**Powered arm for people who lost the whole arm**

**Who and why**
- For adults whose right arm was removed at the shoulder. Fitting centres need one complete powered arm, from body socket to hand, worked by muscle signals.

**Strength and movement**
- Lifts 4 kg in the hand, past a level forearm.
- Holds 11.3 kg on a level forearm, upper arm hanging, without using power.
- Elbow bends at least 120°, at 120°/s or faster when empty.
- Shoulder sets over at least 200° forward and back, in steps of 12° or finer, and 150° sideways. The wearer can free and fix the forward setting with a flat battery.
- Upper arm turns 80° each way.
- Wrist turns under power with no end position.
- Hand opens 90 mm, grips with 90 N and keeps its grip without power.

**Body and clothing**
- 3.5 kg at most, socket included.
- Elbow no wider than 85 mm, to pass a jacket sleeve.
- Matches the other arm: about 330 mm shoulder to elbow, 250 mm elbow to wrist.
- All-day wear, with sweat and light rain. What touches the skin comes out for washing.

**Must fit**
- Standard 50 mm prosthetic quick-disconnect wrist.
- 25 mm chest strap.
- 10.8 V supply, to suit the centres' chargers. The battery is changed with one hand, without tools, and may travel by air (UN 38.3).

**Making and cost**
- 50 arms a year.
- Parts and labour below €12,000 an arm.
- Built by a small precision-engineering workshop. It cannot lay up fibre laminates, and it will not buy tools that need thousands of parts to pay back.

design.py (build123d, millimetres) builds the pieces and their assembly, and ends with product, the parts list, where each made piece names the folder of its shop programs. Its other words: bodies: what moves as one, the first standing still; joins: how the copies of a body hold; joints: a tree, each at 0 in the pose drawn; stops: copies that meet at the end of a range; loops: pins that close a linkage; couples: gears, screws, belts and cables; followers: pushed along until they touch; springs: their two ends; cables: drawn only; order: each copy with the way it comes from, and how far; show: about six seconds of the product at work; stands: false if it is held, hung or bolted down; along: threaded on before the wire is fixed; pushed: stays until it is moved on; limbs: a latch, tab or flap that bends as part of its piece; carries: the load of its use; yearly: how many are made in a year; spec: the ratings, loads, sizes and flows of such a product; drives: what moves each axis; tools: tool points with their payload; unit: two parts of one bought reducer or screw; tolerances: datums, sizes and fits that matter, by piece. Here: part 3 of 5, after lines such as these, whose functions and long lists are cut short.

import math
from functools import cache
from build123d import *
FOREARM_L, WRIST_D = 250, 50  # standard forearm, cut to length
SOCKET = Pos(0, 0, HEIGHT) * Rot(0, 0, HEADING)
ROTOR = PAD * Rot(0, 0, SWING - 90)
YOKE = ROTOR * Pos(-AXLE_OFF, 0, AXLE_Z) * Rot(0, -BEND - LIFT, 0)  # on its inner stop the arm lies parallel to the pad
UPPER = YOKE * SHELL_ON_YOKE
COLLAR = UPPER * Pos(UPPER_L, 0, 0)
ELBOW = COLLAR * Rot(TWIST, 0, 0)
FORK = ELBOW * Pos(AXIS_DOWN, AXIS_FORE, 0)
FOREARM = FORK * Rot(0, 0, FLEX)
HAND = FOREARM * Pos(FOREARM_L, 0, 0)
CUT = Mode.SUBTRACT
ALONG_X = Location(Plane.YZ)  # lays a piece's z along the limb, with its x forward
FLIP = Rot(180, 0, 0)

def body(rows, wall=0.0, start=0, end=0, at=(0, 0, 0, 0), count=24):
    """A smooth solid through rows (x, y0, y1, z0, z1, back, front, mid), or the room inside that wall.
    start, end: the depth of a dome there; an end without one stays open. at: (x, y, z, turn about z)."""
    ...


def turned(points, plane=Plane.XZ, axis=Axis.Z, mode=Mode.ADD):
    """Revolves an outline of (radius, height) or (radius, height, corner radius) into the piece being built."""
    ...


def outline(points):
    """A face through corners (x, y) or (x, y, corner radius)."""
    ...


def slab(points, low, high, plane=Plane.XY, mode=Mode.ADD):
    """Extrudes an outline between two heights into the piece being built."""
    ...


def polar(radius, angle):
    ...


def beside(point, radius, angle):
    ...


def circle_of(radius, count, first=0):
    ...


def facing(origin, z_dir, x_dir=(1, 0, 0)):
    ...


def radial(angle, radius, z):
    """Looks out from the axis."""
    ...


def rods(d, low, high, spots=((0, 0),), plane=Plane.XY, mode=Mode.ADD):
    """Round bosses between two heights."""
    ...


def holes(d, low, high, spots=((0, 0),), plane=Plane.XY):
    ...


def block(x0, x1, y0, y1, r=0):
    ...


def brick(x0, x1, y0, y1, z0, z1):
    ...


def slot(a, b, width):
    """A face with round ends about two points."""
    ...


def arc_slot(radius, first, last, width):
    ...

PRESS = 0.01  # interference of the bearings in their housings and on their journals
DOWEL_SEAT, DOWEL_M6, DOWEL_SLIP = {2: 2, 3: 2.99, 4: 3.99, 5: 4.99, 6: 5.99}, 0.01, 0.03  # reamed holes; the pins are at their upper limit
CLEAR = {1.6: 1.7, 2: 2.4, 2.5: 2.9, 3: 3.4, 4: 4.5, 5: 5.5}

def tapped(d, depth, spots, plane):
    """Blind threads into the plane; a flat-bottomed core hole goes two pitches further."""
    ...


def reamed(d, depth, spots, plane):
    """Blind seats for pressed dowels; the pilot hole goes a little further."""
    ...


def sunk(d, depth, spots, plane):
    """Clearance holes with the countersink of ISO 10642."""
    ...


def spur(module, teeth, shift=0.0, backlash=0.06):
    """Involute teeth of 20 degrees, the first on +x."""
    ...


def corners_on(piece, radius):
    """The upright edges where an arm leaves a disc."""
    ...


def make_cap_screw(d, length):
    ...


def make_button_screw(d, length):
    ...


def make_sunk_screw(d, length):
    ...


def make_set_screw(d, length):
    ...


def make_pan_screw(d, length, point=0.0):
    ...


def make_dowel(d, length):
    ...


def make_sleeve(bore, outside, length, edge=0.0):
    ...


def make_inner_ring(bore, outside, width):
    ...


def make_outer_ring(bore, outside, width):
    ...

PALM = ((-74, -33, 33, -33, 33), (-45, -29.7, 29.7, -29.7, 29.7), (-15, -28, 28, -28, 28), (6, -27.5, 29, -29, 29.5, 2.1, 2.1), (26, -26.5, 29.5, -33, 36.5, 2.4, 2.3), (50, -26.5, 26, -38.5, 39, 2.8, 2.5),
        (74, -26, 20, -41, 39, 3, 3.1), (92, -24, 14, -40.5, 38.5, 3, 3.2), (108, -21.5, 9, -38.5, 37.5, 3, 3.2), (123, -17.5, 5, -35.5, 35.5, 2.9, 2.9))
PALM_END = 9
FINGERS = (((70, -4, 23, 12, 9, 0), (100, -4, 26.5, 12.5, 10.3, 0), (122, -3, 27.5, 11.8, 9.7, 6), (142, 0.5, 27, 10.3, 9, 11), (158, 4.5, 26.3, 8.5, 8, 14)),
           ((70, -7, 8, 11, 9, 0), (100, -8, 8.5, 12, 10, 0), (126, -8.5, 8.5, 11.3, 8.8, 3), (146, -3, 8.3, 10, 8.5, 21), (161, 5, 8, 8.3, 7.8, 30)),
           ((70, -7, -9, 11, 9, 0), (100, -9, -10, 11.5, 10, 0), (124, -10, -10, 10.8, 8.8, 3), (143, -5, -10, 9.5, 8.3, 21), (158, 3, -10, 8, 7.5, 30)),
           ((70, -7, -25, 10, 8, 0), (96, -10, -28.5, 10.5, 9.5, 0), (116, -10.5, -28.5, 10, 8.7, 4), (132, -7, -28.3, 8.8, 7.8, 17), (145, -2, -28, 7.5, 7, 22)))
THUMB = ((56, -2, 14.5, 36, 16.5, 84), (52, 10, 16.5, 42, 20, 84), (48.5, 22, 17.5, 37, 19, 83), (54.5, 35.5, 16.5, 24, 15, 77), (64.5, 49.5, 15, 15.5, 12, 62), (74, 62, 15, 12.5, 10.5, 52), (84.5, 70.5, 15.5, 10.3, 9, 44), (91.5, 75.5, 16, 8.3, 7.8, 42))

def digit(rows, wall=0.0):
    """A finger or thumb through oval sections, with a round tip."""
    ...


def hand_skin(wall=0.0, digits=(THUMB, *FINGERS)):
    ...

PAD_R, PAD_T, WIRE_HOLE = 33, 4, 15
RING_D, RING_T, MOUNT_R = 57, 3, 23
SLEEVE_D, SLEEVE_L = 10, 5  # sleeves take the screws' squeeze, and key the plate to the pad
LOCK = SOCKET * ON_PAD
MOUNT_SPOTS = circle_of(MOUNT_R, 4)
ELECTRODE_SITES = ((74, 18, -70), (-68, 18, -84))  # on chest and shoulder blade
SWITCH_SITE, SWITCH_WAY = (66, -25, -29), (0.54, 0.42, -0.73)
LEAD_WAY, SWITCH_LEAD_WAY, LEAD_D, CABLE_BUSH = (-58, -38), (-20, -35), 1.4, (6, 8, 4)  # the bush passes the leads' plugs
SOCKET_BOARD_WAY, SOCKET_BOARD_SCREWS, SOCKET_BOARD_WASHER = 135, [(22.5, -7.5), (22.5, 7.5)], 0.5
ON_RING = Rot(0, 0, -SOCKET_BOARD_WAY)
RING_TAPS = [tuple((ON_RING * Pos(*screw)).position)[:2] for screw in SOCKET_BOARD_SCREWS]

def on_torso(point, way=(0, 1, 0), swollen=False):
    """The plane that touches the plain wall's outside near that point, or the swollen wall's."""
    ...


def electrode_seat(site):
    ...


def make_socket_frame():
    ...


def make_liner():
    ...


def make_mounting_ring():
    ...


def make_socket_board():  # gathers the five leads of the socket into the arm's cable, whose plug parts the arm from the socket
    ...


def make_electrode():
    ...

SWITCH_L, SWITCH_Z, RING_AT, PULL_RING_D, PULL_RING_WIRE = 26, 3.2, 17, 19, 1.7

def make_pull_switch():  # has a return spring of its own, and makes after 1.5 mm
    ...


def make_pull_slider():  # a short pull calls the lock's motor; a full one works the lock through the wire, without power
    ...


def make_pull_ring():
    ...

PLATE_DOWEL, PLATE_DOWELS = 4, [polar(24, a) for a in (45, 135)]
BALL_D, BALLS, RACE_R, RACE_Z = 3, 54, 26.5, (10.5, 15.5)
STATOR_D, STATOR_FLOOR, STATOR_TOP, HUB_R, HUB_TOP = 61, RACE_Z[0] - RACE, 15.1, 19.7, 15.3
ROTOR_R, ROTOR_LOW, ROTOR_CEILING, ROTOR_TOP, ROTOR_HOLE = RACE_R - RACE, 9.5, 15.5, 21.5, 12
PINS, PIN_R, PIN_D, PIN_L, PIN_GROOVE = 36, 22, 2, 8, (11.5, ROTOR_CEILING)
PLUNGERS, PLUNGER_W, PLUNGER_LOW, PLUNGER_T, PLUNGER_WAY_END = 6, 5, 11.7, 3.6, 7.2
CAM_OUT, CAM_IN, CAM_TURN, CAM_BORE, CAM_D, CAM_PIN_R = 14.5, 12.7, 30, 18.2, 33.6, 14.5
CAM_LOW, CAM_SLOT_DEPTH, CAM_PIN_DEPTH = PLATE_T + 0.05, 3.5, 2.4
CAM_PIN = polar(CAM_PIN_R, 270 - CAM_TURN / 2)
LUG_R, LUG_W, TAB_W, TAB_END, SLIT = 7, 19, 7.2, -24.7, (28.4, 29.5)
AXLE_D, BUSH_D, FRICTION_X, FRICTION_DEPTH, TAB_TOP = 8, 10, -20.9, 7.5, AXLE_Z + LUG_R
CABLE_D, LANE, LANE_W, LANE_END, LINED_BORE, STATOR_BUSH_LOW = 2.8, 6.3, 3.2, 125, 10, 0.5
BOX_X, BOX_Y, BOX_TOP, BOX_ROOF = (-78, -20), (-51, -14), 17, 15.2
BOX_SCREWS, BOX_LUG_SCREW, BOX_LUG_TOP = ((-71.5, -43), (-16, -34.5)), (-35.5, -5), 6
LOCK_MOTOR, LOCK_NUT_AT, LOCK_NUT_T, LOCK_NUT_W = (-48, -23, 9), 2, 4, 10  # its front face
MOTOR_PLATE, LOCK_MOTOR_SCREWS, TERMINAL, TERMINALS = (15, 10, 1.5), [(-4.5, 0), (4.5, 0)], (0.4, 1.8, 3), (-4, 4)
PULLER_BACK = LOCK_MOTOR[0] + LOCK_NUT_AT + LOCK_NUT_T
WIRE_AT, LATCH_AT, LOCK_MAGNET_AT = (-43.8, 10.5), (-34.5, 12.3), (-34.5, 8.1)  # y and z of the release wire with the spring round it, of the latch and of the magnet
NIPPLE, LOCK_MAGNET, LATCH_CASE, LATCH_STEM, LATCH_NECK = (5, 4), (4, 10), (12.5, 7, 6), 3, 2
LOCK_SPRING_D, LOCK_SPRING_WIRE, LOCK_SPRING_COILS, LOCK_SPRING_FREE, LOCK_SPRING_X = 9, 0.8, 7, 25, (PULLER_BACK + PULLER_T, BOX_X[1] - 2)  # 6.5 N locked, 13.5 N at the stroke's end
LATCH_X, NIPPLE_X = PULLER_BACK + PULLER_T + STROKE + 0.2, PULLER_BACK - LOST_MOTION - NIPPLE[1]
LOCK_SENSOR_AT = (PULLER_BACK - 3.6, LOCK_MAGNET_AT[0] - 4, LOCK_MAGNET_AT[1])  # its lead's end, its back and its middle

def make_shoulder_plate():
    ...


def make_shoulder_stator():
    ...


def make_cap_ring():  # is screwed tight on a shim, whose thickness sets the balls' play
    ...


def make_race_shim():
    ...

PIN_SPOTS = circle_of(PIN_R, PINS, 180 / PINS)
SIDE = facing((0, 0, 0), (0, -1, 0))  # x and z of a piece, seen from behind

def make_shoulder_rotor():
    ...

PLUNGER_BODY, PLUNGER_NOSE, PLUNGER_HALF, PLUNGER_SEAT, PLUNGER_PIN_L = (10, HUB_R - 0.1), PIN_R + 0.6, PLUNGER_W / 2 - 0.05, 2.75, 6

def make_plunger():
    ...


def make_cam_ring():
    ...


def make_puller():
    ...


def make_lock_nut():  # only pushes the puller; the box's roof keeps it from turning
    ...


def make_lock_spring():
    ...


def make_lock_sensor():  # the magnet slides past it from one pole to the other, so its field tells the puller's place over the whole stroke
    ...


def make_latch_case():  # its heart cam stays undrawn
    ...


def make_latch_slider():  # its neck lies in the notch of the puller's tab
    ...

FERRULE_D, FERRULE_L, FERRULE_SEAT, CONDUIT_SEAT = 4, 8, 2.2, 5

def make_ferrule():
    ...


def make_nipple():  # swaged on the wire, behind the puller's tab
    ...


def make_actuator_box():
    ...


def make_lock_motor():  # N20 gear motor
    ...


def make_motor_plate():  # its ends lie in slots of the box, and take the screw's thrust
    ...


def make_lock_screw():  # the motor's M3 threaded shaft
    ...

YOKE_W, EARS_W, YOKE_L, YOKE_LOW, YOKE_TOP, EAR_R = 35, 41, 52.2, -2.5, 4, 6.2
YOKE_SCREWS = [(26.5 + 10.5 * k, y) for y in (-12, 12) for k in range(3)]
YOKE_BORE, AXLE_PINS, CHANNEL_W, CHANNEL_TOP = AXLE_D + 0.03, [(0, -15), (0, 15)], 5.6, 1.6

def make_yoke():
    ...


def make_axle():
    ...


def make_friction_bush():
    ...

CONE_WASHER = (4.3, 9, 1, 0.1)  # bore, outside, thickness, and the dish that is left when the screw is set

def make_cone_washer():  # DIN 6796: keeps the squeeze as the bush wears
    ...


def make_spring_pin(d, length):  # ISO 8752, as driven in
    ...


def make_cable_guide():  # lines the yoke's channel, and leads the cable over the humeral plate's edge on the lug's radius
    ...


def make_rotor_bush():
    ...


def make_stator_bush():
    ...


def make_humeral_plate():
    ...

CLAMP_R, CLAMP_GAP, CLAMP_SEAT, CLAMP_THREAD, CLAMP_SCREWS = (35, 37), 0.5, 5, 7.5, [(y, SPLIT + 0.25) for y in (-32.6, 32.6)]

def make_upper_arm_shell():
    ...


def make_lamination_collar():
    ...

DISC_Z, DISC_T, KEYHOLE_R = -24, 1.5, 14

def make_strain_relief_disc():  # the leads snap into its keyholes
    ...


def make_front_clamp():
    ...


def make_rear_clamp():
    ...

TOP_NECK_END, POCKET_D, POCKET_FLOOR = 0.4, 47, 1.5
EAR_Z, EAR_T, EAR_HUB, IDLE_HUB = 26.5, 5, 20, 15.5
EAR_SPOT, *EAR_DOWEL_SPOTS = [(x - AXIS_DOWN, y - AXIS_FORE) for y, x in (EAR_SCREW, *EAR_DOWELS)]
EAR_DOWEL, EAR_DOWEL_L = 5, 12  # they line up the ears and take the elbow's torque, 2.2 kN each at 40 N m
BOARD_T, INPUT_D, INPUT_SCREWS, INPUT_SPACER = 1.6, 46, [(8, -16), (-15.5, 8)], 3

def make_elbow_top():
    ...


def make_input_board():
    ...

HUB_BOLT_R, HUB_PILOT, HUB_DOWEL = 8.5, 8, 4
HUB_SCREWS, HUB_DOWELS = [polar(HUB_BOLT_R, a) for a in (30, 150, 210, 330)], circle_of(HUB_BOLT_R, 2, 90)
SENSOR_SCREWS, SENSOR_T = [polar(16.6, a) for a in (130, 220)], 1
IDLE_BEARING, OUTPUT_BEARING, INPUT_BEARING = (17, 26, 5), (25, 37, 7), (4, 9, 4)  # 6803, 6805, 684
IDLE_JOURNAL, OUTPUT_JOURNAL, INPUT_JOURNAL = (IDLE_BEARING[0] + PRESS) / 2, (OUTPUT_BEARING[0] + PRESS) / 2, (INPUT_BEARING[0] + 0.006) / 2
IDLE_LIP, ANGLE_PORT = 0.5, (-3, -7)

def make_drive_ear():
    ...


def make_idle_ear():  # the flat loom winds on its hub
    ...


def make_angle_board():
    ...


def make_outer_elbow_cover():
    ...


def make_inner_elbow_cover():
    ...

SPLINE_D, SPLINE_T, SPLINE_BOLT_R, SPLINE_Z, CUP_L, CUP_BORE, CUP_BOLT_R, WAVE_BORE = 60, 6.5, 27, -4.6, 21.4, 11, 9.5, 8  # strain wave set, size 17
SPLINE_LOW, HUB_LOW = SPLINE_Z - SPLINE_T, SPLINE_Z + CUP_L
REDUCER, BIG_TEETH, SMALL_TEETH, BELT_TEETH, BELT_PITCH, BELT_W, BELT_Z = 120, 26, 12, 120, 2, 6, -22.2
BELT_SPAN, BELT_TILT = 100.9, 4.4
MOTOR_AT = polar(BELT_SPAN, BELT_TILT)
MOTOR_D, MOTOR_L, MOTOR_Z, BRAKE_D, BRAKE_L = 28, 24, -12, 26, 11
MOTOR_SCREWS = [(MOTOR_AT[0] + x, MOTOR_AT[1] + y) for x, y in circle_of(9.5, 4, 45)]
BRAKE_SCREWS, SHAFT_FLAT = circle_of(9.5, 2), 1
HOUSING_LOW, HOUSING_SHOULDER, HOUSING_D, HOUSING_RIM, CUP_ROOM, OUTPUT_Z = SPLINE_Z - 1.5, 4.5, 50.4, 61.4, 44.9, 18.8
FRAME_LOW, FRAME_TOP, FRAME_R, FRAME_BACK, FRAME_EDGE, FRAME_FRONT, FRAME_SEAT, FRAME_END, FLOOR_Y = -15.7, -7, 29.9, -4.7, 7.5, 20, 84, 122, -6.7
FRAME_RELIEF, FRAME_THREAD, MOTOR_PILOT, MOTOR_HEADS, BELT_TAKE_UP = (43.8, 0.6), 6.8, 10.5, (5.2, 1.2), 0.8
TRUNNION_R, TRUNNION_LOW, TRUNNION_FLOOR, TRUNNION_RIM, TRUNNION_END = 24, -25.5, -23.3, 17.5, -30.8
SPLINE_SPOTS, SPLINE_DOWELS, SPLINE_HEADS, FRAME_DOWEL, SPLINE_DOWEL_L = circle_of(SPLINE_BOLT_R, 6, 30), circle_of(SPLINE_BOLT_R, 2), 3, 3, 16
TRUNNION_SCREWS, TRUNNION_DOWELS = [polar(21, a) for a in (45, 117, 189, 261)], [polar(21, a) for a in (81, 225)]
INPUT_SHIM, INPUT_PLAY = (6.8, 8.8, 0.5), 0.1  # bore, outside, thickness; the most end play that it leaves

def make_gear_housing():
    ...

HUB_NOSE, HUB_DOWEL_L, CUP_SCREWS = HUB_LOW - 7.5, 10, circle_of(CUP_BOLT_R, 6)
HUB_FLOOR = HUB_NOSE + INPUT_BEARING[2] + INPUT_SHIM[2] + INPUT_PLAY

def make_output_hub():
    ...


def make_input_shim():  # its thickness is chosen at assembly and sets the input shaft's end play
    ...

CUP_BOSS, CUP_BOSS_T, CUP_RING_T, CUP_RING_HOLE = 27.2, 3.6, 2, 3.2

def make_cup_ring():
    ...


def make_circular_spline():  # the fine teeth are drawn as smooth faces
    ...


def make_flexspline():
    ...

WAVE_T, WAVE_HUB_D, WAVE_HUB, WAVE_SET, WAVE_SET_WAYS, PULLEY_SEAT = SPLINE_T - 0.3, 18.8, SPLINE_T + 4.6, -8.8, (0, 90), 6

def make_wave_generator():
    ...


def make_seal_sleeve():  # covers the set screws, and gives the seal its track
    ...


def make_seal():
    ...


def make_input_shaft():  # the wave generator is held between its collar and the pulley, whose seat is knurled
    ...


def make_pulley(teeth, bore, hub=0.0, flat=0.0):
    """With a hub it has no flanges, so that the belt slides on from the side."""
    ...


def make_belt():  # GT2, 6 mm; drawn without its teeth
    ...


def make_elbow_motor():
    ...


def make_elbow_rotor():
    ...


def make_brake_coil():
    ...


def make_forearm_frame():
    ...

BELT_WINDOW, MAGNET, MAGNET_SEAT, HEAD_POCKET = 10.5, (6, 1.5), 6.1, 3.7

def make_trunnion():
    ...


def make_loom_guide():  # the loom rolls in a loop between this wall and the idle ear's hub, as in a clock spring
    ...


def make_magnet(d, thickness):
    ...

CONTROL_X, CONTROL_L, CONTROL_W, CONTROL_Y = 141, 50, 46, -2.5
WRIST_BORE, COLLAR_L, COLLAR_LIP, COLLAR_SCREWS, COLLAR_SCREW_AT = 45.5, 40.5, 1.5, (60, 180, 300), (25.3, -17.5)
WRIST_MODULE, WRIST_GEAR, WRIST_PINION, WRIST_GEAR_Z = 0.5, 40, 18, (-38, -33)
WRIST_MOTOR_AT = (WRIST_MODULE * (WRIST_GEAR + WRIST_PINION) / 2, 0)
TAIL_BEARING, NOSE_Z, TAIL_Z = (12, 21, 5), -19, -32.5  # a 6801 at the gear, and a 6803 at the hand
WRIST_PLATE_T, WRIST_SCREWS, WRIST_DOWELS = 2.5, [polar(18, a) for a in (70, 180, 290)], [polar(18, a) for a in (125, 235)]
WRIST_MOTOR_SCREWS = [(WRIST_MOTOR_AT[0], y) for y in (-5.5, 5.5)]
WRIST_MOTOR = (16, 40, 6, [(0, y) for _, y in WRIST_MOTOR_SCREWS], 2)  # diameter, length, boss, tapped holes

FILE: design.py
PINION_POCKET, PINION_FLOOR, TIP_BUSH = ((WRIST_MOTOR_AT[0], -2.7), (WRIST_MOTOR_AT[0], 2.7), 11), WRIST_GEAR_Z[1] + 0.3, (3, 5, 3)  # the bush carries the far end of the motor's shaft
COUPLING_D, COUPLING_BORE, COUPLING_R, COUPLING_Z, FLANGE_T = 39.5, 25, 16, (-11, -1), 2.5  # the usual quick-disconnect of 50 mm prosthetic wrists
COUPLING_SCREWS, COAX_D, COAX_BOSS = circle_of(COUPLING_R, 3, 30), 6, 9
PILOT_D, PILOT_DEPTH, SPINDLE_BORE, BASE_Z, BASE_D = 20, 9.5, 6.5, (1.5, 13.5), 44
SPINDLE_FLANGE = COUPLING_Z[0] - FLANGE_T
WRIST_COLLAR_OUTSIDE = [(WRIST_D / 2, 0), (WRIST_D / 2, -COLLAR_LIP), (WRIST_BORE / 2 - 0.1, -COLLAR_LIP), (WRIST_BORE / 2 - 0.1, 0.5 - COLLAR_L), (WRIST_BORE / 2 - 0.6, -COLLAR_L)]
WRIST_COLLAR_WAIST, WRIST_THREAD, COLLAR_THREAD, WRIST_DOWEL_L = (15, -28, -21.5), 6.5, 6.3, 8


def make_wrist_collar():  # 50 mm wrist
    tail, nose, recess, floor = (TAIL_BEARING[1] - PRESS) / 2, (IDLE_BEARING[1] + 0.02) / 2, COUPLING_D / 2 + 0.5, NOSE_Z + IDLE_BEARING[2]
    end = facing((0, 0, -COLLAR_L), (0, 0, -1))
    with BuildPart() as collar:
        turned([*WRIST_COLLAR_OUTSIDE, (tail + 0.5, -COLLAR_L), (tail + 0.5, TAIL_Z - 0.5), (tail, TAIL_Z), (tail, TAIL_Z + TAIL_BEARING[2]), (tail - 1.2, TAIL_Z + TAIL_BEARING[2]), (tail - 1.2, TAIL_Z + 7), (nose - 1.5, TAIL_Z + 7),
                (nose - 1.5, NOSE_Z), (nose, NOSE_Z), (nose, floor - 0.3), (nose + 0.3, floor), (recess, floor), (recess, -0.5), (recess + 0.5, 0)])
        turned(block(WRIST_COLLAR_WAIST[0], WRIST_D, *WRIST_COLLAR_WAIST[1:]), mode=CUT)
        slab(slot(*PINION_POCKET), -COLLAR_L, PINION_FLOOR, mode=CUT)
        reamed(TIP_BUSH[1], TIP_BUSH[2], [WRIST_MOTOR_AT], facing((0, 0, PINION_FLOOR), (0, 0, -1)))
        tapped(2.5, WRIST_THREAD, WRIST_SCREWS, end)
        reamed(FRAME_DOWEL, WRIST_DOWEL_L - WRIST_PLATE_T, WRIST_DOWELS, end)
        for angle in COLLAR_SCREWS:
            tapped(3, COLLAR_THREAD, [(0, 0)], radial(angle, WRIST_BORE / 2 - 0.1, COLLAR_SCREW_AT[1]))
    return collar.part


def make_wrist_plate():
    with BuildPart() as plate:
        rods(WRIST_BORE - 0.5, 0, WRIST_PLATE_T)
        holes(COAX_BOSS + 0.05, 0, WRIST_PLATE_T)
        holes(WRIST_MOTOR[2] + DOWEL_SLIP, 0, WRIST_PLATE_T, [WRIST_MOTOR_AT])
        holes(FRAME_DOWEL + DOWEL_SLIP, 0, WRIST_PLATE_T, WRIST_DOWELS)
        holes(2.2, 0, WRIST_PLATE_T, WRIST_MOTOR_SCREWS)
        holes(CLEAR[2.5], 0, WRIST_PLATE_T, WRIST_SCREWS)
    return plate.part


CIRCLIP_GROOVE_D, CIRCLIP_GROOVE_W, CIRCLIP_EDGE, SPINDLE_LEAD = 11.5, 1.1, 0.8, 0.3  # groove for a circlip DIN 471 12 x 1
CIRCLIP_T, CIRCLIP_BACK, CIRCLIP_LUG, CIRCLIP_LUG_W, CIRCLIP_GAP, CIRCLIP_HOLE = 1, 1.8, 3.3, 3.4, 3.3, 1.7
CIRCLIP_GROOVE_Z = (WRIST_GEAR_Z[0] - CIRCLIP_GROOVE_W, WRIST_GEAR_Z[0])
TAIL_JOURNAL, SPINDLE_END, SPINDLE_PILOT = (TAIL_BEARING[0] + PRESS) / 2, CIRCLIP_GROOVE_Z[0] - CIRCLIP_EDGE - SPINDLE_LEAD, COUPLING_Z[0] + 1.5
GEAR_SEAT = TAIL_BEARING[0] - 0.03
SPINDLE = [(TAIL_JOURNAL - SPINDLE_LEAD / 2, SPINDLE_END), (TAIL_JOURNAL, SPINDLE_END + SPINDLE_LEAD), (TAIL_JOURNAL, TAIL_Z + TAIL_BEARING[2]), (7, TAIL_Z + TAIL_BEARING[2]), (7, NOSE_Z - 2), (IDLE_JOURNAL, NOSE_Z - 0.5), (IDLE_JOURNAL, NOSE_Z + IDLE_BEARING[2]),
           (9.75, NOSE_Z + IDLE_BEARING[2]), (9.75, SPINDLE_FLANGE), (COUPLING_D / 2, SPINDLE_FLANGE), (COUPLING_D / 2, COUPLING_Z[0]), (COUPLING_BORE / 2 - 0.02, COUPLING_Z[0]), (COUPLING_BORE / 2 - 0.02, SPINDLE_PILOT - 0.3), (COUPLING_BORE / 2 - 0.32, SPINDLE_PILOT)]


def make_wrist_spindle():
    with BuildPart() as spindle:
        turned([(SPINDLE_BORE / 2, SPINDLE_END), *SPINDLE, (SPINDLE_BORE / 2, SPINDLE_PILOT)])
        turned(block(CIRCLIP_GROOVE_D / 2, TAIL_JOURNAL, *CIRCLIP_GROOVE_Z), mode=CUT)
        sunk(3, FLANGE_T, [(x, -y) for x, y in COUPLING_SCREWS], facing((0, 0, SPINDLE_FLANGE), (0, 0, -1)))
    return spindle.part

def make_circlip():  # behind the wrist gear: the hand and its load hang on it
    r, across = CIRCLIP_GROOVE_D / 2, (CIRCLIP_GAP + CIRCLIP_LUG_W) / 2
    down = math.sqrt((r + CIRCLIP_LUG - CIRCLIP_HOLE) ** 2 - across ** 2)
    with BuildPart() as clip:
        rods(2 * (r + 0.8 * CIRCLIP_BACK), 0, CIRCLIP_T, [(0, 0.2 * CIRCLIP_BACK)])
        slab(block(-CIRCLIP_GAP / 2 - CIRCLIP_LUG_W, CIRCLIP_GAP / 2 + CIRCLIP_LUG_W, -2 * r, 0), 0, CIRCLIP_T)
        rods(2 * (r + CIRCLIP_LUG), 0, CIRCLIP_T, mode=Mode.INTERSECT)
        holes(CIRCLIP_GROOVE_D, 0, CIRCLIP_T)
        slab(block(-CIRCLIP_GAP / 2, CIRCLIP_GAP / 2, -2 * r, 0), 0, CIRCLIP_T, mode=CUT)
        holes(CIRCLIP_HOLE, 0, CIRCLIP_T, [(x, -down) for x in (-across, across)])
    return clip.part


def make_coupling_socket():  # its locking balls and ratchet stay undrawn
    with BuildPart() as socket:
        add(make_sleeve(COUPLING_BORE, COUPLING_D, COUPLING_Z[1] - COUPLING_Z[0], 0.3))
        holes(3, 0, 7, COUPLING_SCREWS)  # M3
    return socket.part


def make_coupling_plug():
    r, end, pilot = COUPLING_BORE / 2 - 0.03, SPINDLE_PILOT + 0.2, PILOT_D / 2 - 0.02
    with BuildPart() as plug:
        turned([(COAX_BOSS / 2 + 0.02, end), (r - 0.8, end), (r, end + 0.8), (r, COUPLING_Z[1]), (COUPLING_D / 2, COUPLING_Z[1]), (COUPLING_D / 2, BASE_Z[0]), (pilot, BASE_Z[0]), (pilot, BASE_Z[0] + 2), (COAX_BOSS / 2 + 0.02, BASE_Z[0] + 2)])
        sunk(3, FLANGE_T, [(x, -y) for x, y in COUPLING_SCREWS], facing((0, 0, COUPLING_Z[1]), (0, 0, -1)))
    return plug.part


GEAR_W, WRIST_GEAR_HUB = 5, 14.4


def make_wrist_gear():
    with BuildPart() as gear:
        slab(spur(WRIST_MODULE, WRIST_GEAR), 0, GEAR_W)
        rods(WRIST_GEAR_HUB, GEAR_W, GEAR_W + 0.5)
        holes(GEAR_SEAT, 0, GEAR_W + 0.5)
    return gear.part


PINION_BORE, PINION_FLAT = 4.05, 1.53


def make_pinion():  # bonded on the wrist motor's 4 mm shaft with its flat
    with BuildPart() as pinion:
        slab(spur(WRIST_MODULE, WRIST_PINION), 0, GEAR_W)
        holes(PINION_BORE, 0, GEAR_W)
        slab(block(PINION_FLAT, 2.5, -1.5, 1.5), 0, GEAR_W)
    return pinion.part


def make_gear_motor(d, length, boss, screws, screw):
    with BuildPart() as motor:
        turned([(0, -length), (d / 2, -length, 0.8), (d / 2, -0.45 * length), (d / 2 - 0.2, -0.45 * length), (d / 2 - 0.2, 0.5 - 0.45 * length), (d / 2, 0.5 - 0.45 * length), (d / 2, 0), (boss / 2, 0), (boss / 2, 2), (2.02, 2), (2.02, -6), (0, -6)])
        holes(screw, -5, 0, screws)
    return motor.part


def make_motor_shaft(length, flat, tip=0.0):
    with BuildPart() as shaft:
        rods(4, -6, length)
        slab(block(1.5, 2, -2, 2), length - flat, length, mode=CUT)
        if tip:
            rods(TIP_BUSH[0] - 0.02, length, length + tip)
    return shaft.part


COAX_CASE, COAX_TIP = 6, COLLAR_L + WRIST_PLATE_T - 1


def make_coaxial_plug():  # stands still; the hand's socket turns on its rings
    with BuildPart() as plug:
        turned([(0, -COAX_CASE), (6.2, -COAX_CASE), (6.2, 0), (COAX_BOSS / 2, 0), (COAX_BOSS / 2, WRIST_PLATE_T), (COAX_D / 2, WRIST_PLATE_T), (COAX_D / 2, COAX_TIP - 1), (COAX_D / 2 - 1, COAX_TIP), (0, COAX_TIP)])
    return plug.part


def make_coaxial_socket():
    with BuildPart() as socket:
        rods(COAX_BOSS, SPINDLE_PILOT + 0.2, BASE_Z[0] + 2)
        holes(COAX_D + 0.1, SPINDLE_PILOT, 0)
    return socket.part


# ---------------------------------------------------------------- Hand
# The motor's pinion turns the grip gear, whose idler pinion turns the sector on the fingers; a link moves the thumb against them.
# All four gears are case-hardened. At 100 N on the pads their flanks bear 1190 and 1460 MPa, and their roots 290 MPa.
# A tolerance ring in the grip gear slips at 150 N on the pads, so that the fingers can be forced open without power.
GRIP_GEAR, IDLER_TEETH, SECTOR_TEETH, SECTOR_CUT, SECTOR_MODULE, SHIFT = 72, 14, 40, (-3.5, 4.5), 1, 0.3
GRIP_RANGE, SQUEEZE = (-18, 45), 1.5  # from a 100 mm opening until the pads meet, and on to the stop
FINGER_AT, THUMB_PIVOT, MESH_WAY, MOTOR_WAY = (79, -8), (49, 27.5), 149, 187
GEAR_AT = beside(FINGER_AT, SECTOR_MODULE * (SECTOR_TEETH + IDLER_TEETH) / 2, MESH_WAY)
GRIP_MOTOR_AT = beside(GEAR_AT, WRIST_MODULE * (GRIP_GEAR + WRIST_PINION) / 2, MOTOR_WAY)
GRIP_MOTOR_SCREWS = [beside(GRIP_MOTOR_AT, 8.5, a) for a in (90, 270)]
GRIP_MOTOR, GRIP_MOTOR_Z, GRIP_SHAFT_L = (22, 42, 12, circle_of(8.5, 2, 90), 2.5), 15, 12
CHASSIS_Z, LINK_T, LEVER_T, IDLER_W = (12, 18), 2.5, 4, GEAR_W + 0.6
LOWER_Z, UPPER_Z, IDLER_Z = CHASSIS_Z[0] - 0.2 - LEVER_T, CHASSIS_Z[1] + 0.2, CHASSIS_Z[1] + 0.1
LINK_Z, INDEX_Z, GRIP_GEAR_Z = LOWER_Z - 0.2 - LINK_T, UPPER_Z + GEAR_W, IDLER_Z + IDLER_W
# The grip pinion runs on two journals of its own, in a bush of the chassis and in a bridge; the motor's shaft only turns it
GRIP_PINION_Z, JOURNAL_D, JOURNALS, LOOSE_BORE, LOOSE_FLAT = (GRIP_GEAR_Z - 0.2, GRIP_GEAR_Z + GEAR_W + 0.2), 6, (4.3, 2.6), 4.15, 1.58
BOSS_D, BOSS_TOP, BRIDGE_D, BRIDGE_T, BRIDGE_EDGE, BRIDGE_FOOT, SHORT_BUSH, LONG_BUSH = 11, GRIP_PINION_Z[0] - 0.15, 15, 2.5, 2, 3, 4, 10
FINGER_EAR_R, FINGER_EAR_AT, THUMB_EAR_R, THUMB_EAR_AT, EAR_W, LEVER_HUB = 11, 58, 22, -62, 9.5, 13
FINGER_WAY, THUMB_WAY, SECTOR_WAY, LEVER_L, PIVOT_D, KNUCKLE_D = 3, 53, 130, 38, 6, 5
LINK_EYE, PIN_SEAT, BUSH_SEAT, GEAR_PIN_SEAT, IDLER_HUB = KNUCKLE_D + 0.03, KNUCKLE_D - 0.03, 8, 5.5, 11.5
GRIP_POCKET, GRIP_PILOT, CHASSIS_THREAD, BASE_THREAD, HAND_CABLE_BUSH = 22.3, (12.1, 2.2), 7, 7.5, 8
FINGER_PIN, THUMB_PIN = beside(FINGER_AT, FINGER_EAR_R, FINGER_EAR_AT), beside(THUMB_PIVOT, THUMB_EAR_R, THUMB_EAR_AT)
THUMB_LINK_L = math.dist(THUMB_PIN, FINGER_PIN)
CHASSIS_SCREWS = [(y, sum(CHASSIS_Z) / 2) for y in (-7, 7)]
BASE_COVER, COVER_Z = (0, 180), 7.5
TOLERANCE_RING, CLUTCH_WEB, CLUTCH_FILLET = (22, 24, 3), 1.5, 0.5
IDLER_SEAT = IDLER_HUB + 0.05  # the clutch hub is pressed on so tight that the tolerance ring always slips first
GRIP_GEAR_BORE = IDLER_SEAT + DOWEL_SLIP
GUARD_SCREWS, GUARD_FOOT, GUARD_T = [beside(GEAR_AT, 23.2, a) for a in (55, 142)], 2.5, 1.2
CHASSIS = [(BASE_Z[1], -11), (24, -14.5, 10), (86, -14.5, 6), (96.5, -4, 6), (86, 8.5, 12), (73, 8.5, 3), (73, 29, 3.5), (55.5, 27, 2.8), (55.5, 34, 3.5), (42.5, 34, 6), (42.5, 24.5, 2.8), (33, 24.5, 4), (24, 15, 6), (BASE_Z[1], 11)]


def make_hand_base():
    with BuildPart() as base:
        turned([(PILOT_D / 2 + 0.5, BASE_Z[0]), (BASE_D / 2 - 0.5, BASE_Z[0]), (BASE_D / 2, BASE_Z[0] + 0.5), (BASE_D / 2, BASE_Z[1]), (HAND_CABLE_BUSH / 2 + 1.025, BASE_Z[1]), (HAND_CABLE_BUSH / 2 + 0.025, BASE_Z[1] - 1),
                (HAND_CABLE_BUSH / 2 + 0.025, PILOT_DEPTH), (PILOT_D / 2, PILOT_DEPTH), (PILOT_D / 2, BASE_Z[0] + 0.5)])
        holes(CLEAR[3], *BASE_Z, CHASSIS_SCREWS)
        holes(6, BASE_Z[0], BASE_Z[1] - 4, CHASSIS_SCREWS)
        tapped(3, BASE_THREAD, [(x, -y) for x, y in COUPLING_SCREWS], facing((0, 0, BASE_Z[0]), (0, 0, -1)))
        for angle in BASE_COVER:
            tapped(3, BASE_THREAD, [(0, 0)], radial(angle, BASE_D / 2, COVER_Z))
    return base.part


def stop_slot():
    """The long pin runs in it, and meets its ends."""
    return Pos(*FINGER_AT) * arc_slot(FINGER_EAR_R, FINGER_EAR_AT + GRIP_RANGE[0] + 0.8, FINGER_EAR_AT + GRIP_RANGE[1] + SQUEEZE - 0.8, KNUCKLE_D + 0.4)


def make_hand_chassis():
    low, high = CHASSIS_Z
    with BuildPart() as chassis:
        slab(CHASSIS, low, high)
        rods(BOSS_D - 0.03, high, BOSS_TOP, [GRIP_MOTOR_AT])
        slab(stop_slot(), low, high, mode=CUT)
        holes(DOWEL_SEAT[PIVOT_D], low, high, [FINGER_AT, THUMB_PIVOT])
        holes(GEAR_PIN_SEAT, low, high, [GEAR_AT])
        holes(GRIP_POCKET, low, GRIP_MOTOR_Z, [GRIP_MOTOR_AT])
        holes(GRIP_PILOT[0], low, GRIP_MOTOR_Z + GRIP_PILOT[1], [GRIP_MOTOR_AT])
        holes(BUSH_SEAT, low, BOSS_TOP, [GRIP_MOTOR_AT])
        holes(2.5, low, high, GUARD_SCREWS)  # M2.5
        holes(CLEAR[2.5], low, high, GRIP_MOTOR_SCREWS)
        tapped(3, CHASSIS_THREAD, [(-y, z) for y, z in CHASSIS_SCREWS], facing((BASE_Z[1], 0, 0), (-1, 0, 0), (0, -1, 0)))
    return chassis.part


def make_grip_pinion():
    width = GRIP_PINION_Z[1] - GRIP_PINION_Z[0]
    with BuildPart() as pinion:
        rods(JOURNAL_D, -JOURNALS[0], width + JOURNALS[1])
        chamfer(pinion.edges().filter_by(GeomType.CIRCLE), 0.3)
        slab(spur(WRIST_MODULE, WRIST_PINION), 0, width)
        holes(LOOSE_BORE, -JOURNALS[0], width + JOURNALS[1])
        slab(block(LOOSE_FLAT, 2.2, -1.5, 1.5), -JOURNALS[0], width + JOURNALS[1])
    return pinion.part


BRIDGE_CEILING, BRIDGE_SCREWS = GRIP_PINION_Z[1] + 0.15, GRIP_MOTOR[3]
BRIDGE_WINDOW = (WRIST_MODULE * (GRIP_GEAR + 4), polar(math.dist(GEAR_AT, GRIP_MOTOR_AT), MOTOR_WAY + 180))


def make_pinion_bridge():  # is centred on the chassis' boss, and held by the motor's screws
    low, top = CHASSIS_Z[1], BRIDGE_CEILING + BRIDGE_T
    with BuildPart() as bridge:
        rods(BRIDGE_D, low, low + BRIDGE_FOOT)
        slab(slot(*BRIDGE_SCREWS, 7), low, low + BRIDGE_FOOT)
        fillet(corners_on(bridge, BRIDGE_D / 2), 3.2)
        rods(BRIDGE_D, low, top)
        chamfer(bridge.edges().sort_by(Axis.Z)[-1], BRIDGE_EDGE)
        holes(5.2, low + BRIDGE_FOOT, top, BRIDGE_SCREWS)
        holes(CLEAR[2.5], low, top, BRIDGE_SCREWS)
        holes(BOSS_D, low, BRIDGE_CEILING)
        holes(BRIDGE_WINDOW[0], low, BRIDGE_CEILING, [BRIDGE_WINDOW[1]])
        holes(JOURNAL_D + DOWEL_SLIP, low, top)
    return bridge.part


def make_grip_gear():
    with BuildPart() as gear:
        slab(spur(WRIST_MODULE, GRIP_GEAR), 0, GEAR_W)
        holes(GRIP_GEAR_BORE, 0, CLUTCH_WEB)
        turned([(0, CLUTCH_WEB), (TOLERANCE_RING[1] / 2, CLUTCH_WEB, CLUTCH_FILLET), (TOLERANCE_RING[1] / 2, GEAR_W), (0, GEAR_W)], mode=CUT)
    return gear.part


def make_clutch_hub():
    return make_sleeve(IDLER_HUB, TOLERANCE_RING[0], GEAR_W - CLUTCH_WEB - 0.05, 0.3)


def make_gear_guard():  # keeps the glove, and what the hand holds, off the teeth
    gear, sector, low = WRIST_MODULE * (GRIP_GEAR / 2 + 1) + 0.5, SECTOR_TIP + 0.3, CHASSIS_Z[1]
    with BuildPart() as guard:
        for centre, r, top in ((GEAR_AT, gear, IDLER_TOP + 0.4), (FINGER_AT, sector, INDEX_Z + 0.3)):
            rods(2 * (r + GUARD_T), low, top + GUARD_T, [centre])
        rods(7.6, low, low + GUARD_FOOT, GUARD_SCREWS)
        for centre, r, top in ((GEAR_AT, gear, IDLER_TOP + 0.4), (FINGER_AT, sector, INDEX_Z + 0.3)):
            holes(2 * r, low, top, [centre])
            holes(2 * (r - 3.5), low, IDLER_TOP + 2, [centre])
        slab([GEAR_AT, *(beside(GEAR_AT, 40, a) for a in (153, 250)), *(beside(FINGER_AT, 40, a) for a in (270, 0, 79)), FINGER_AT], low, IDLER_TOP + 2, mode=CUT)
        slab([GEAR_AT, *(beside(GEAR_AT, 30, a) for a in (68, 100, 130))], low, INDEX_Z + 0.3, mode=CUT)  # way for the thumb's stay
        holes(CLEAR[2.5], low, low + GUARD_FOOT, GUARD_SCREWS)
    return guard.part


def make_idler_pinion():
    with BuildPart() as pinion:
        slab(spur(SECTOR_MODULE, IDLER_TEETH, SHIFT), 0, IDLER_W)
        turned([(0, IDLER_W), (IDLER_SEAT / 2, IDLER_W), (IDLER_SEAT / 2, IDLER_W + GEAR_W - 0.3), (IDLER_SEAT / 2 - 0.3, IDLER_W + GEAR_W), (0, IDLER_W + GEAR_W)])
        holes(BUSH_SEAT, 0, IDLER_W + GEAR_W)
    return pinion.part


def hub_and_ear(*ears, thickness=LEVER_T):
    """The eye for a pivot bush, and ears with the seat of a pin."""
    rods(LEVER_HUB, 0, thickness)
    for ear in ears:
        slab(slot((0, 0), ear, EAR_W), 0, thickness)
        holes(PIN_SEAT, 0, thickness, [ear])
    holes(BUSH_SEAT, 0, thickness)


SECTOR_ARC, SECTOR_TIP = [360 * k / SECTOR_TEETH for k in SECTOR_CUT], SECTOR_MODULE * (SECTOR_TEETH / 2 + 1 - SHIFT)
FINGER_EAR, THUMB_EAR, INDEX_PIN = polar(FINGER_EAR_R, FINGER_EAR_AT - FINGER_WAY), polar(THUMB_EAR_R, THUMB_EAR_AT - THUMB_WAY), (FINGER_EAR_R, 0)
SECTOR_EARS = [polar(FINGER_EAR_R, a - SECTOR_WAY) for a in (FINGER_EAR_AT, FINGER_WAY)]
SECTOR_FAN = [(0, 0), SECTOR_EARS[0], polar(17.5, SECTOR_ARC[0]), polar(40, SECTOR_ARC[0]), polar(40, SECTOR_ARC[1]), polar(16, SECTOR_ARC[1]), (0, 5.5)]


def make_finger_sector():
    teeth = spur(SECTOR_MODULE, SECTOR_TEETH, -SHIFT) & outline(SECTOR_FAN)
    with BuildPart() as sector:
        slab(teeth, 0, GEAR_W)
        hub_and_ear(*SECTOR_EARS, thickness=GEAR_W)
        holes(KNUCKLE_D, 0, GEAR_W, SECTOR_EARS[1:])  # for the index lever's spring pin
    return sector.part


BLADE = [(0, -5.5), (LEVER_L, -3, 2.5), (LEVER_L, 3, 2.5), (0, 5.5)]


def make_finger_lever():
    with BuildPart() as lever:
        slab(BLADE, 0, LEVER_T)
        hub_and_ear(FINGER_EAR)
    return lever.part


def make_index_lever():  # the long bush centres it on the sector; a spring pin carries the torque, and gives where the two holes stand a little apart
    with BuildPart() as lever:
        slab(BLADE, 0, LEVER_T)
        hub_and_ear()
        holes(KNUCKLE_D, 0, LEVER_T, [INDEX_PIN])
    return lever.part


def make_thumb_lever():
    with BuildPart() as lever:
        slab(BLADE, 0, LEVER_T)
        hub_and_ear(THUMB_EAR)
    return lever.part


def make_thumb_stay():
    with BuildPart() as stay:
        slab(BLADE, 0, LEVER_T)
        hub_and_ear()
    return stay.part


def make_thumb_link():
    with BuildPart() as bar:
        slab(slot((0, 0), (THUMB_LINK_L, 0), EAR_W), 0, LINK_T)
        holes(LINK_EYE, 0, LINK_T, [(0, 0), (THUMB_LINK_L, 0)])
    return bar.part


def make_pivot_bush(length):  # ISO 4379, as pressed in
    return make_sleeve(PIVOT_D + 0.05, BUSH_SEAT + 0.03, length, 0.2)


def stepped(steps):
    """A pin from (diameter, end height) rows; the first row gives its foot."""
    points = [(0, steps[0][1])]
    for (_, low), (d, high) in zip(steps, steps[1:]):
        points += [(d / 2, low), (d / 2, high)]
    with BuildPart() as pin:
        turned([*points, (0, steps[-1][1])])
        chamfer([pin.edges().filter_by(GeomType.CIRCLE).sort_by(Axis.Z)[k] for k in (0, -1)], 0.25)
    return pin.part


IDLER_TOP = GRIP_GEAR_Z + GEAR_W
GEAR_PIN = [(0, CHASSIS_Z[0]), (GEAR_PIN_SEAT + 0.03, CHASSIS_Z[1]), (PIVOT_D, IDLER_TOP + 0.1), (9, IDLER_TOP + 1.1)]
SHORT_PIN = [(0, -1), (7, 0), (KNUCKLE_D, LOWER_Z + LEVER_T - LINK_Z + 0.1)]
LONG_PIN = [(0, -1), (7, 0), (KNUCKLE_D, INDEX_Z - LINK_Z + 0.1)]


def make_gear_pin():
    return stepped(GEAR_PIN)


def make_short_pin():
    return stepped(SHORT_PIN)


def make_long_pin():
    return stepped(LONG_PIN)


GLOVE_T, CORE, INNER_T, INNER_SPLIT, THUMB_ROOT_Y = 2, 2.25, 1.6, -2, 38
ON_FINGER, ON_THUMB = Pos(*FINGER_AT) * Rot(0, 0, FINGER_WAY), Pos(*THUMB_PIVOT) * Rot(0, 0, THUMB_WAY)
LEVER_SLOT = [(0, -5.65), (LEVER_L + 0.5, -3.13), (LEVER_L + 0.5, 3.13), (0, 5.65)]


@cache
def inner_hand():
    with BuildPart() as room:
        add(body(PALM, CORE + INNER_T, end=PALM_END))
        slab(block(-90, BASE_Z[1] - 1, -50, 50), -50, 50, mode=CUT)
    with BuildPart() as shell:
        add(body(PALM, CORE, end=PALM_END, count=32))
        add(room.part, mode=CUT)
        slab([(BASE_Z[0], -50), (BASE_Z[0], 50), (-90, 50), (-90, -50)], -50, 50, mode=CUT)
        slab([(76, -50), (76, -8), (50, 22), (50, 50), (130, 50), (130, -50)], -50, 50, mode=CUT)  # the fingers' opening
        slab([(28, 8), (62, 8), (62, 50), (28, 50)], 2, 50, mode=CUT)  # the thumb's opening
        holes(BASE_D + 0.2, 0, BASE_Z[1], plane=Plane.YZ)
        for side in (1, -1):
            way = facing((COVER_Z, side * BASE_D / 2, 0), (0, side, 0))
            holes(CLEAR[3], 0, 8, plane=way)
            holes(6.2, 1.5, 8, plane=way)
    return shell.part


def make_back_of_hand():
    shell = inner_hand() & brick(0, 100, -50, INNER_SPLIT, -50, 50)
    with BuildPart() as half:
        add(shell)
    return half.part


def make_palm():
    shell = inner_hand() & brick(0, 100, INNER_SPLIT + 0.2, 50, -50, 50)
    with BuildPart() as half:
        add(shell)
    return half.part


def make_finger_core():
    fingers = hand_skin(CORE, FINGERS)
    with BuildPart() as core:
        add(fingers)
        slab([(-90, -50), (89.5, -50), (89.5, -2), (96, 20), (96, 50), (-90, 50)], -50, 50, mode=CUT)
        holes(36, CHASSIS_Z[0] - 0.5, INDEX_Z, [FINGER_AT])
        slab(Pos(*FINGER_AT) * arc_slot(SECTOR_TIP - 1, 42, 90, 9), CHASSIS_Z[1] - 0.3, INDEX_Z + GUARD_T + 0.6, mode=CUT)  # passes over the gear guard
        for z in (LOWER_Z, INDEX_Z):
            slab(LEVER_SLOT, z - 0.1, z + LEVER_T + 0.1, Plane(ON_FINGER), CUT)
    return core.part


def make_thumb_core():
    with BuildPart() as core:
        add(digit(THUMB, CORE))
        slab([(-60, -60), (150, -60), (150, 64), (92, 64), (51, THUMB_ROOT_Y), (-60, THUMB_ROOT_Y)], -50, 60, mode=CUT)
        for z in (LOWER_Z, UPPER_Z):
            slab(LEVER_SLOT, z - 0.1, z + LEVER_T + 0.1, Plane(ON_THUMB), CUT)
    return core.part


def make_glove():
    outside, inside = hand_skin(), hand_skin(GLOVE_T)
    with BuildPart() as glove:
        add(outside)
        add(inside, mode=CUT)
    return glove.part


# ---------------------------------------------------------------- Where the pieces lie
def at(frame, spots, z=0.0, turn=Location()):
    return [frame * Pos(*spot, z) * turn for spot in spots]


BACK, FRONT = Location(SIDE), Location(facing((0, 0, 0), (0, 1, 0)))  # a piece's z toward -y and toward +y
TOP, WRIST = ELBOW * ALONG_X, HAND * ALONG_X
SWITCH = SOCKET * Location(on_torso(SWITCH_SITE, SWITCH_WAY, True).offset(0.4))
ELECTRODES = [SOCKET * Location(electrode_seat(site)) * FLIP for site in ELECTRODE_SITES]
PLUNGER_WAYS = [LOCK * Rot(0, 0, k * 360 / PLUNGERS) for k in range(PLUNGERS)]
LOCK_DRIVE, LATCH = LOCK * Pos(*LOCK_MOTOR) * ALONG_X, LOCK * Pos(LATCH_X, *LATCH_AT) * ALONG_X
RING = LOCK * Pos(0, 0, -PAD_T) * FLIP
SOCKET_BOARD = RING * Pos(0, 0, RING_T + SOCKET_BOARD_WASHER) * ON_RING
INPUT = TOP * Pos(0, 0, POCKET_FLOOR - INPUT_SPACER) * FLIP
ANGLE = FORK * Pos(0, 0, -EAR_Z - EAR_T - SENSOR_T)
MOTOR = FOREARM * Pos(*MOTOR_AT, MOTOR_Z)
CONTROL = FOREARM * Pos(CONTROL_X, CONTROL_Y, 0) * FRONT
WRIST_PLATE = WRIST * Pos(0, 0, -COLLAR_L - WRIST_PLATE_T)
WRIST_DRIVE, GRIP_DRIVE = WRIST_PLATE * Pos(*WRIST_MOTOR_AT), HAND * Pos(*GRIP_MOTOR_AT, GRIP_MOTOR_Z)
SECTOR_RATIO, GRIP_RATIO, WRIST_RATIO = SECTOR_TEETH / IDLER_TEETH, GRIP_GEAR / WRIST_PINION, WRIST_GEAR / WRIST_PINION
IDLER_WAY = MESH_WAY + 180 + 180 / IDLER_TEETH + SECTOR_RATIO * (MESH_WAY - SECTOR_WAY)  # each gear stands with a gap at its mate's tooth
GRIP_SHAFT = GRIP_DRIVE * Rot(0, 0, MOTOR_WAY + 180 + 180 / WRIST_PINION + GRIP_RATIO * (MOTOR_WAY - IDLER_WAY))
WRIST_SHAFT, WRIST_SHAFT_L = WRIST_DRIVE * Rot(0, 0, 180 / WRIST_PINION), COLLAR_L + WRIST_PLATE_T + WRIST_GEAR_Z[1]
IDLER, FINGER, THUMB_ROOT = HAND * Pos(*GEAR_AT, IDLER_Z) * Rot(0, 0, IDLER_WAY), HAND * ON_FINGER, HAND * ON_THUMB
THUMB_LINK = HAND * Pos(*THUMB_PIN, LINK_Z) * Rot(0, 0, math.degrees(math.atan2(FINGER_PIN[1] - THUMB_PIN[1], FINGER_PIN[0] - THUMB_PIN[0])))


if __name__ == "__main__":
    ball, plunger, electrode = Sphere(BALL_D / 2), make_plunger(), make_electrode()
    spring_pin = make_spring_pin(2.5, 12)
    assembly = Compound(children=[
        SOCKET * make_socket_frame(),  # Socket frame-1
        SOCKET * make_liner(),  # Liner-1
        *[place * electrode for place in ELECTRODES],  # Electrode
        SWITCH * make_pull_switch(),  # Pull switch-1
        SWITCH * make_pull_slider(),  # Pull slider-1
        SWITCH * Pos(RING_AT + (PULL_RING_D - PULL_RING_WIRE) / 2, 0, SWITCH_Z) * make_pull_ring(),  # Pull ring-1
        RING * make_mounting_ring(),  # Mounting ring-1
        SOCKET_BOARD * make_socket_board(),  # Socket board-1
        *[place * make_sleeve(2.7, 6, SOCKET_BOARD_WASHER) for place in at(RING, RING_TAPS, RING_T)],  # Socket board washer
        *[place * make_pan_screw(2.5, 5) for place in at(SOCKET_BOARD, SOCKET_BOARD_SCREWS, BOARD_T)],  # Socket board screw
        *[place * make_sunk_screw(4, 16) for place in at(LOCK, MOUNT_SPOTS, -PAD_T - RING_T, FLIP)],  # Mounting screw
        *[place * make_sleeve(4.3, SLEEVE_D, SLEEVE_L) for place in at(LOCK, MOUNT_SPOTS, -PAD_T)],  # Mounting sleeve
        LOCK * make_shoulder_plate(),  # Shoulder plate-1
        *[place * make_dowel(PLATE_DOWEL, 8) for place in at(LOCK, PLATE_DOWELS)],  # Plate dowel
        LOCK * Pos(*LEAD_WAY) * make_sleeve(*CABLE_BUSH),  # Plate cable bush-1
        LOCK * make_shoulder_stator(),  # Shoulder stator-1
        LOCK * Pos(0, 0, STATOR_BUSH_LOW) * make_stator_bush(),  # Stator bush-1
        LOCK * Pos(0, 0, STATOR_TOP) * make_race_shim(),  # Race shim-1
        LOCK * make_cap_ring(),  # Cap ring-1
        *[place * ball for z in RACE_Z for place in at(LOCK, circle_of(RACE_R, BALLS), z)],  # Ball
        *[way * Pos(0, 0, PLUNGER_LOW + 0.05) * plunger for way in PLUNGER_WAYS],  # Plunger
        *[way * Pos(CAM_OUT, 0, PLUNGER_LOW + 0.05 + PLUNGER_SEAT - PLUNGER_PIN_L) * make_dowel(PIN_D, PLUNGER_PIN_L) for way in PLUNGER_WAYS],  # Plunger pin
        LOCK * Pos(0, 0, CAM_LOW) * make_cam_ring(),  # Cam ring-1
        LOCK * Pos(*CAM_PIN, CAM_LOW + CAM_PIN_DEPTH - 4) * make_dowel(PIN_D, 4),  # Cam pin-1
        LOCK * make_puller(),  # Puller-1
        LOCK_DRIVE * make_lock_motor(),  # Lock motor-1
        LOCK_DRIVE * make_lock_screw(),  # Lock screw-1
        LOCK_DRIVE * make_motor_plate(),  # Motor plate-1
        *[place * make_cap_screw(1.6, 3) for place in at(LOCK_DRIVE, LOCK_MOTOR_SCREWS, MOTOR_PLATE[2])],  # Lock motor screw
        LOCK_DRIVE * Pos(0, 0, LOCK_NUT_AT) * make_lock_nut(),  # Lock nut-1
        LATCH * make_latch_case(),  # Latch case-1
        LATCH * make_latch_slider(),  # Latch slider-1
        LOCK * Pos(NIPPLE_X, *WIRE_AT) * ALONG_X * make_nipple(),  # Nipple-1
        LOCK * Pos(LOCK_SPRING_X[0], *WIRE_AT) * ALONG_X * make_lock_spring(),  # Lock spring-1
        LOCK * Pos(PULLER_BACK - LOCK_MAGNET[1], *LOCK_MAGNET_AT) * ALONG_X * make_magnet(*LOCK_MAGNET),  # Lock magnet-1
        LOCK * Pos(*LOCK_SENSOR_AT) * make_lock_sensor(),  # Lock sensor-1
        LOCK * make_actuator_box(),  # Actuator box-1
        LOCK * Pos(BOX_X[1] - FERRULE_SEAT, *WIRE_AT) * ALONG_X * make_ferrule(),  # Ferrule-1
        *[place * make_button_screw(3, 16) for place in at(LOCK, BOX_SCREWS, BOX_TOP)],  # Box screw
        LOCK * Pos(*BOX_LUG_SCREW, BOX_LUG_TOP) * make_button_screw(3, 6),  # Box lug screw-1
        ROTOR * make_shoulder_rotor(),  # Shoulder rotor-1
        *[place * make_dowel(PIN_D, PIN_L) for place in at(ROTOR, PIN_SPOTS, ROTOR_LOW)],  # Lock pin
        ROTOR * Pos(0, 0, ROTOR_CEILING) * make_rotor_bush(),  # Rotor bush-1
        YOKE * Pos(0, LUG_W / 2, 0) * BACK * make_friction_bush(),  # Friction bush-1
        ROTOR * Pos(FRICTION_X, 0, TAB_TOP) * make_cone_washer(),  # Friction washer-1
        ROTOR * Pos(FRICTION_X, 0, TAB_TOP + sum(CONE_WASHER[2:])) * make_cap_screw(4, 14),  # Friction screw-1
        YOKE * make_yoke(),  # Yoke-1
        YOKE * BACK * make_axle(),  # Axle-1
        *[place * spring_pin for place in at(YOKE, AXLE_PINS, -6)],  # Axle pin
        YOKE * make_humeral_plate(),  # Humeral plate-1

        YOKE * Pos(0, LANE, 0) * make_cable_guide(),  # Cable guide-1
        *[place * make_button_screw(3, 10) for place in at(YOKE, YOKE_SCREWS, YOKE_TOP)],  # Yoke screw
        UPPER * make_upper_arm_shell(),  # Upper arm shell-1
        COLLAR * ALONG_X * make_lamination_collar(),  # Lamination collar-1
        COLLAR * ALONG_X * Pos(0, 0, DISC_Z) * make_strain_relief_disc(),  # Strain relief disc-1
        TOP * make_front_clamp(),  # Front clamp-1
        TOP * make_rear_clamp(),  # Rear clamp-1
        *[place * make_cap_screw(3, 12) for place in at(TOP * Location(Plane.YZ), CLAMP_SCREWS, -CLAMP_SEAT, FLIP)],  # Clamp screw
        TOP * make_elbow_top(),  # Elbow top-1
        INPUT * make_input_board(),  # Input board-1
        *[place * make_sleeve(2.7, 5, INPUT_SPACER) for place in at(TOP, INPUT_SCREWS, POCKET_FLOOR - INPUT_SPACER)],  # Board spacer
        *[place * make_pan_screw(2.5, 10) for place in at(TOP, INPUT_SCREWS, POCKET_FLOOR - INPUT_SPACER - BOARD_T, FLIP)],  # Input board screw
        FORK * Pos(0, 0, EAR_Z) * make_drive_ear(),  # Drive ear-1
        FORK * Pos(0, 0, -EAR_Z - EAR_T) * make_idle_ear(),  # Idle ear-1
        *[place * make_sunk_screw(5, 14) for place in at(FORK, [EAR_SPOT], EAR_Z + EAR_T) + at(FORK, [EAR_SPOT], -EAR_Z - EAR_T, FLIP)],  # Ear screw
        *[place * make_dowel(EAR_DOWEL, EAR_DOWEL_L) for z in (EAR_Z + EAR_T - EAR_DOWEL_L, -EAR_Z - EAR_T) for place in at(FORK, EAR_DOWEL_SPOTS, z)],  # Ear dowel
        ANGLE * make_angle_board(),  # Angle board-1
        *[place * make_pan_screw(2, 5) for place in at(FORK, SENSOR_SCREWS, -EAR_Z - EAR_T - SENSOR_T, FLIP)],  # Angle board screw
        ELBOW * make_outer_elbow_cover(),  # Outer elbow cover-1
        ELBOW * make_inner_elbow_cover(),  # Inner elbow cover-1
        FORK * make_output_hub(),  # Output hub-1
        *[place * make_button_screw(4, 12) for place in at(FORK, HUB_SCREWS, EAR_Z + EAR_T)],  # Hub screw
        *[place * make_dowel(HUB_DOWEL, HUB_DOWEL_L) for place in at(FORK, HUB_DOWELS, EAR_Z + EAR_T - HUB_DOWEL_L)],  # Hub dowel
        FORK * Pos(0, 0, SPLINE_Z) * make_flexspline(),  # Flexspline-1
        FORK * Pos(0, 0, HUB_LOW - CUP_BOSS_T - CUP_RING_T) * make_cup_ring(),  # Cup ring-1
        *[place * make_cap_screw(3, 12) for place in at(FORK, CUP_SCREWS, HUB_LOW - CUP_BOSS_T - CUP_RING_T, FLIP)],  # Cup screw
        FORK * Pos(0, 0, OUTPUT_Z) * make_inner_ring(*OUTPUT_BEARING),  # Output bearing inner-1
        FOREARM * Pos(0, 0, OUTPUT_Z) * make_outer_ring(*OUTPUT_BEARING),  # Output bearing outer-1
        FOREARM * Pos(0, 0, IDLE_LIP - EAR_Z - EAR_T) * make_inner_ring(*IDLE_BEARING),  # Idle bearing inner-1
        FORK * Pos(0, 0, IDLE_LIP - EAR_Z - EAR_T) * make_outer_ring(*IDLE_BEARING),  # Idle bearing outer-1
        *[FOREARM * Pos(0, 0, z) * make_inner_ring(*INPUT_BEARING) for z in (HUB_NOSE, TRUNNION_FLOOR - INPUT_BEARING[2])],  # Input bearing inner
        *[FOREARM * Pos(0, 0, z) * make_outer_ring(*INPUT_BEARING) for z in (HUB_NOSE, TRUNNION_FLOOR - INPUT_BEARING[2])],  # Input bearing outer
        FORK * Pos(0, 0, HUB_FLOOR - INPUT_SHIM[2]) * make_input_shim(),  # Input shim-1
        FOREARM * make_gear_housing(),  # Gear housing-1
        FOREARM * Pos(0, 0, SPLINE_LOW) * make_circular_spline(),  # Circular spline-1
        FOREARM * Pos(0, 0, SPLINE_Z) * make_wave_generator(),  # Wave generator-1
        *[FOREARM * Location(radial(angle, WAVE_BORE / 2 + 5, SPLINE_Z + WAVE_SET)) * make_set_screw(3, 5) for angle in WAVE_SET_WAYS],  # Wave set screw
        FOREARM * Pos(0, 0, SPLINE_Z - WAVE_HUB) * make_seal_sleeve(),  # Seal sleeve-1
        FOREARM * Pos(0, 0, FRAME_LOW) * make_seal(),  # Input seal-1
        FOREARM * make_input_shaft(),  # Input shaft-1
        FOREARM * Pos(0, 0, BELT_Z) * make_pulley(BIG_TEETH, PULLEY_SEAT - 0.02, SPLINE_Z - WAVE_HUB - BELT_Z),  # Large pulley-1
        FOREARM * Pos(*MOTOR_AT, BELT_Z) * make_pulley(SMALL_TEETH, 3.03, flat=SHAFT_FLAT + 0.015),  # Small pulley-1
        FOREARM * Pos(0, 0, BELT_Z) * Rot(0, 0, BELT_TILT) * make_belt(),  # Belt-1
        FOREARM * make_forearm_frame(),  # Forearm frame-1
        FOREARM * make_trunnion(),  # Trunnion-1
        *[place * make_cap_screw(3, 14) for place in at(FOREARM, SPLINE_SPOTS, FRAME_LOW + SPLINE_HEADS, FLIP)],  # Spline screw
        *[place * make_dowel(FRAME_DOWEL, SPLINE_DOWEL_L) for place in at(FOREARM, SPLINE_DOWELS, FRAME_LOW)],  # Spline dowel
        *[place * make_cap_screw(3, 10) for place in at(FOREARM, TRUNNION_SCREWS, TRUNNION_LOW + HEAD_POCKET, FLIP)],  # Trunnion screw
        *[place * make_dowel(FRAME_DOWEL, 8) for place in at(FOREARM, TRUNNION_DOWELS, FRAME_LOW - 4.2)],  # Trunnion dowel
        FOREARM * make_loom_guide(),  # Loom guide-1
        FOREARM * Pos(0, 0, TRUNNION_END + 1.5) * make_magnet(*MAGNET),  # Angle magnet-1
        MOTOR * make_elbow_motor(),  # Elbow motor-1
        MOTOR * make_elbow_rotor(),  # Elbow rotor-1
        *[place * make_button_screw(2.5, 6) for place in at(FOREARM, MOTOR_SCREWS, FRAME_LOW + MOTOR_HEADS[1], FLIP)],  # Motor screw
        MOTOR * Pos(0, 0, MOTOR_L) * make_brake_coil(),  # Brake coil-1
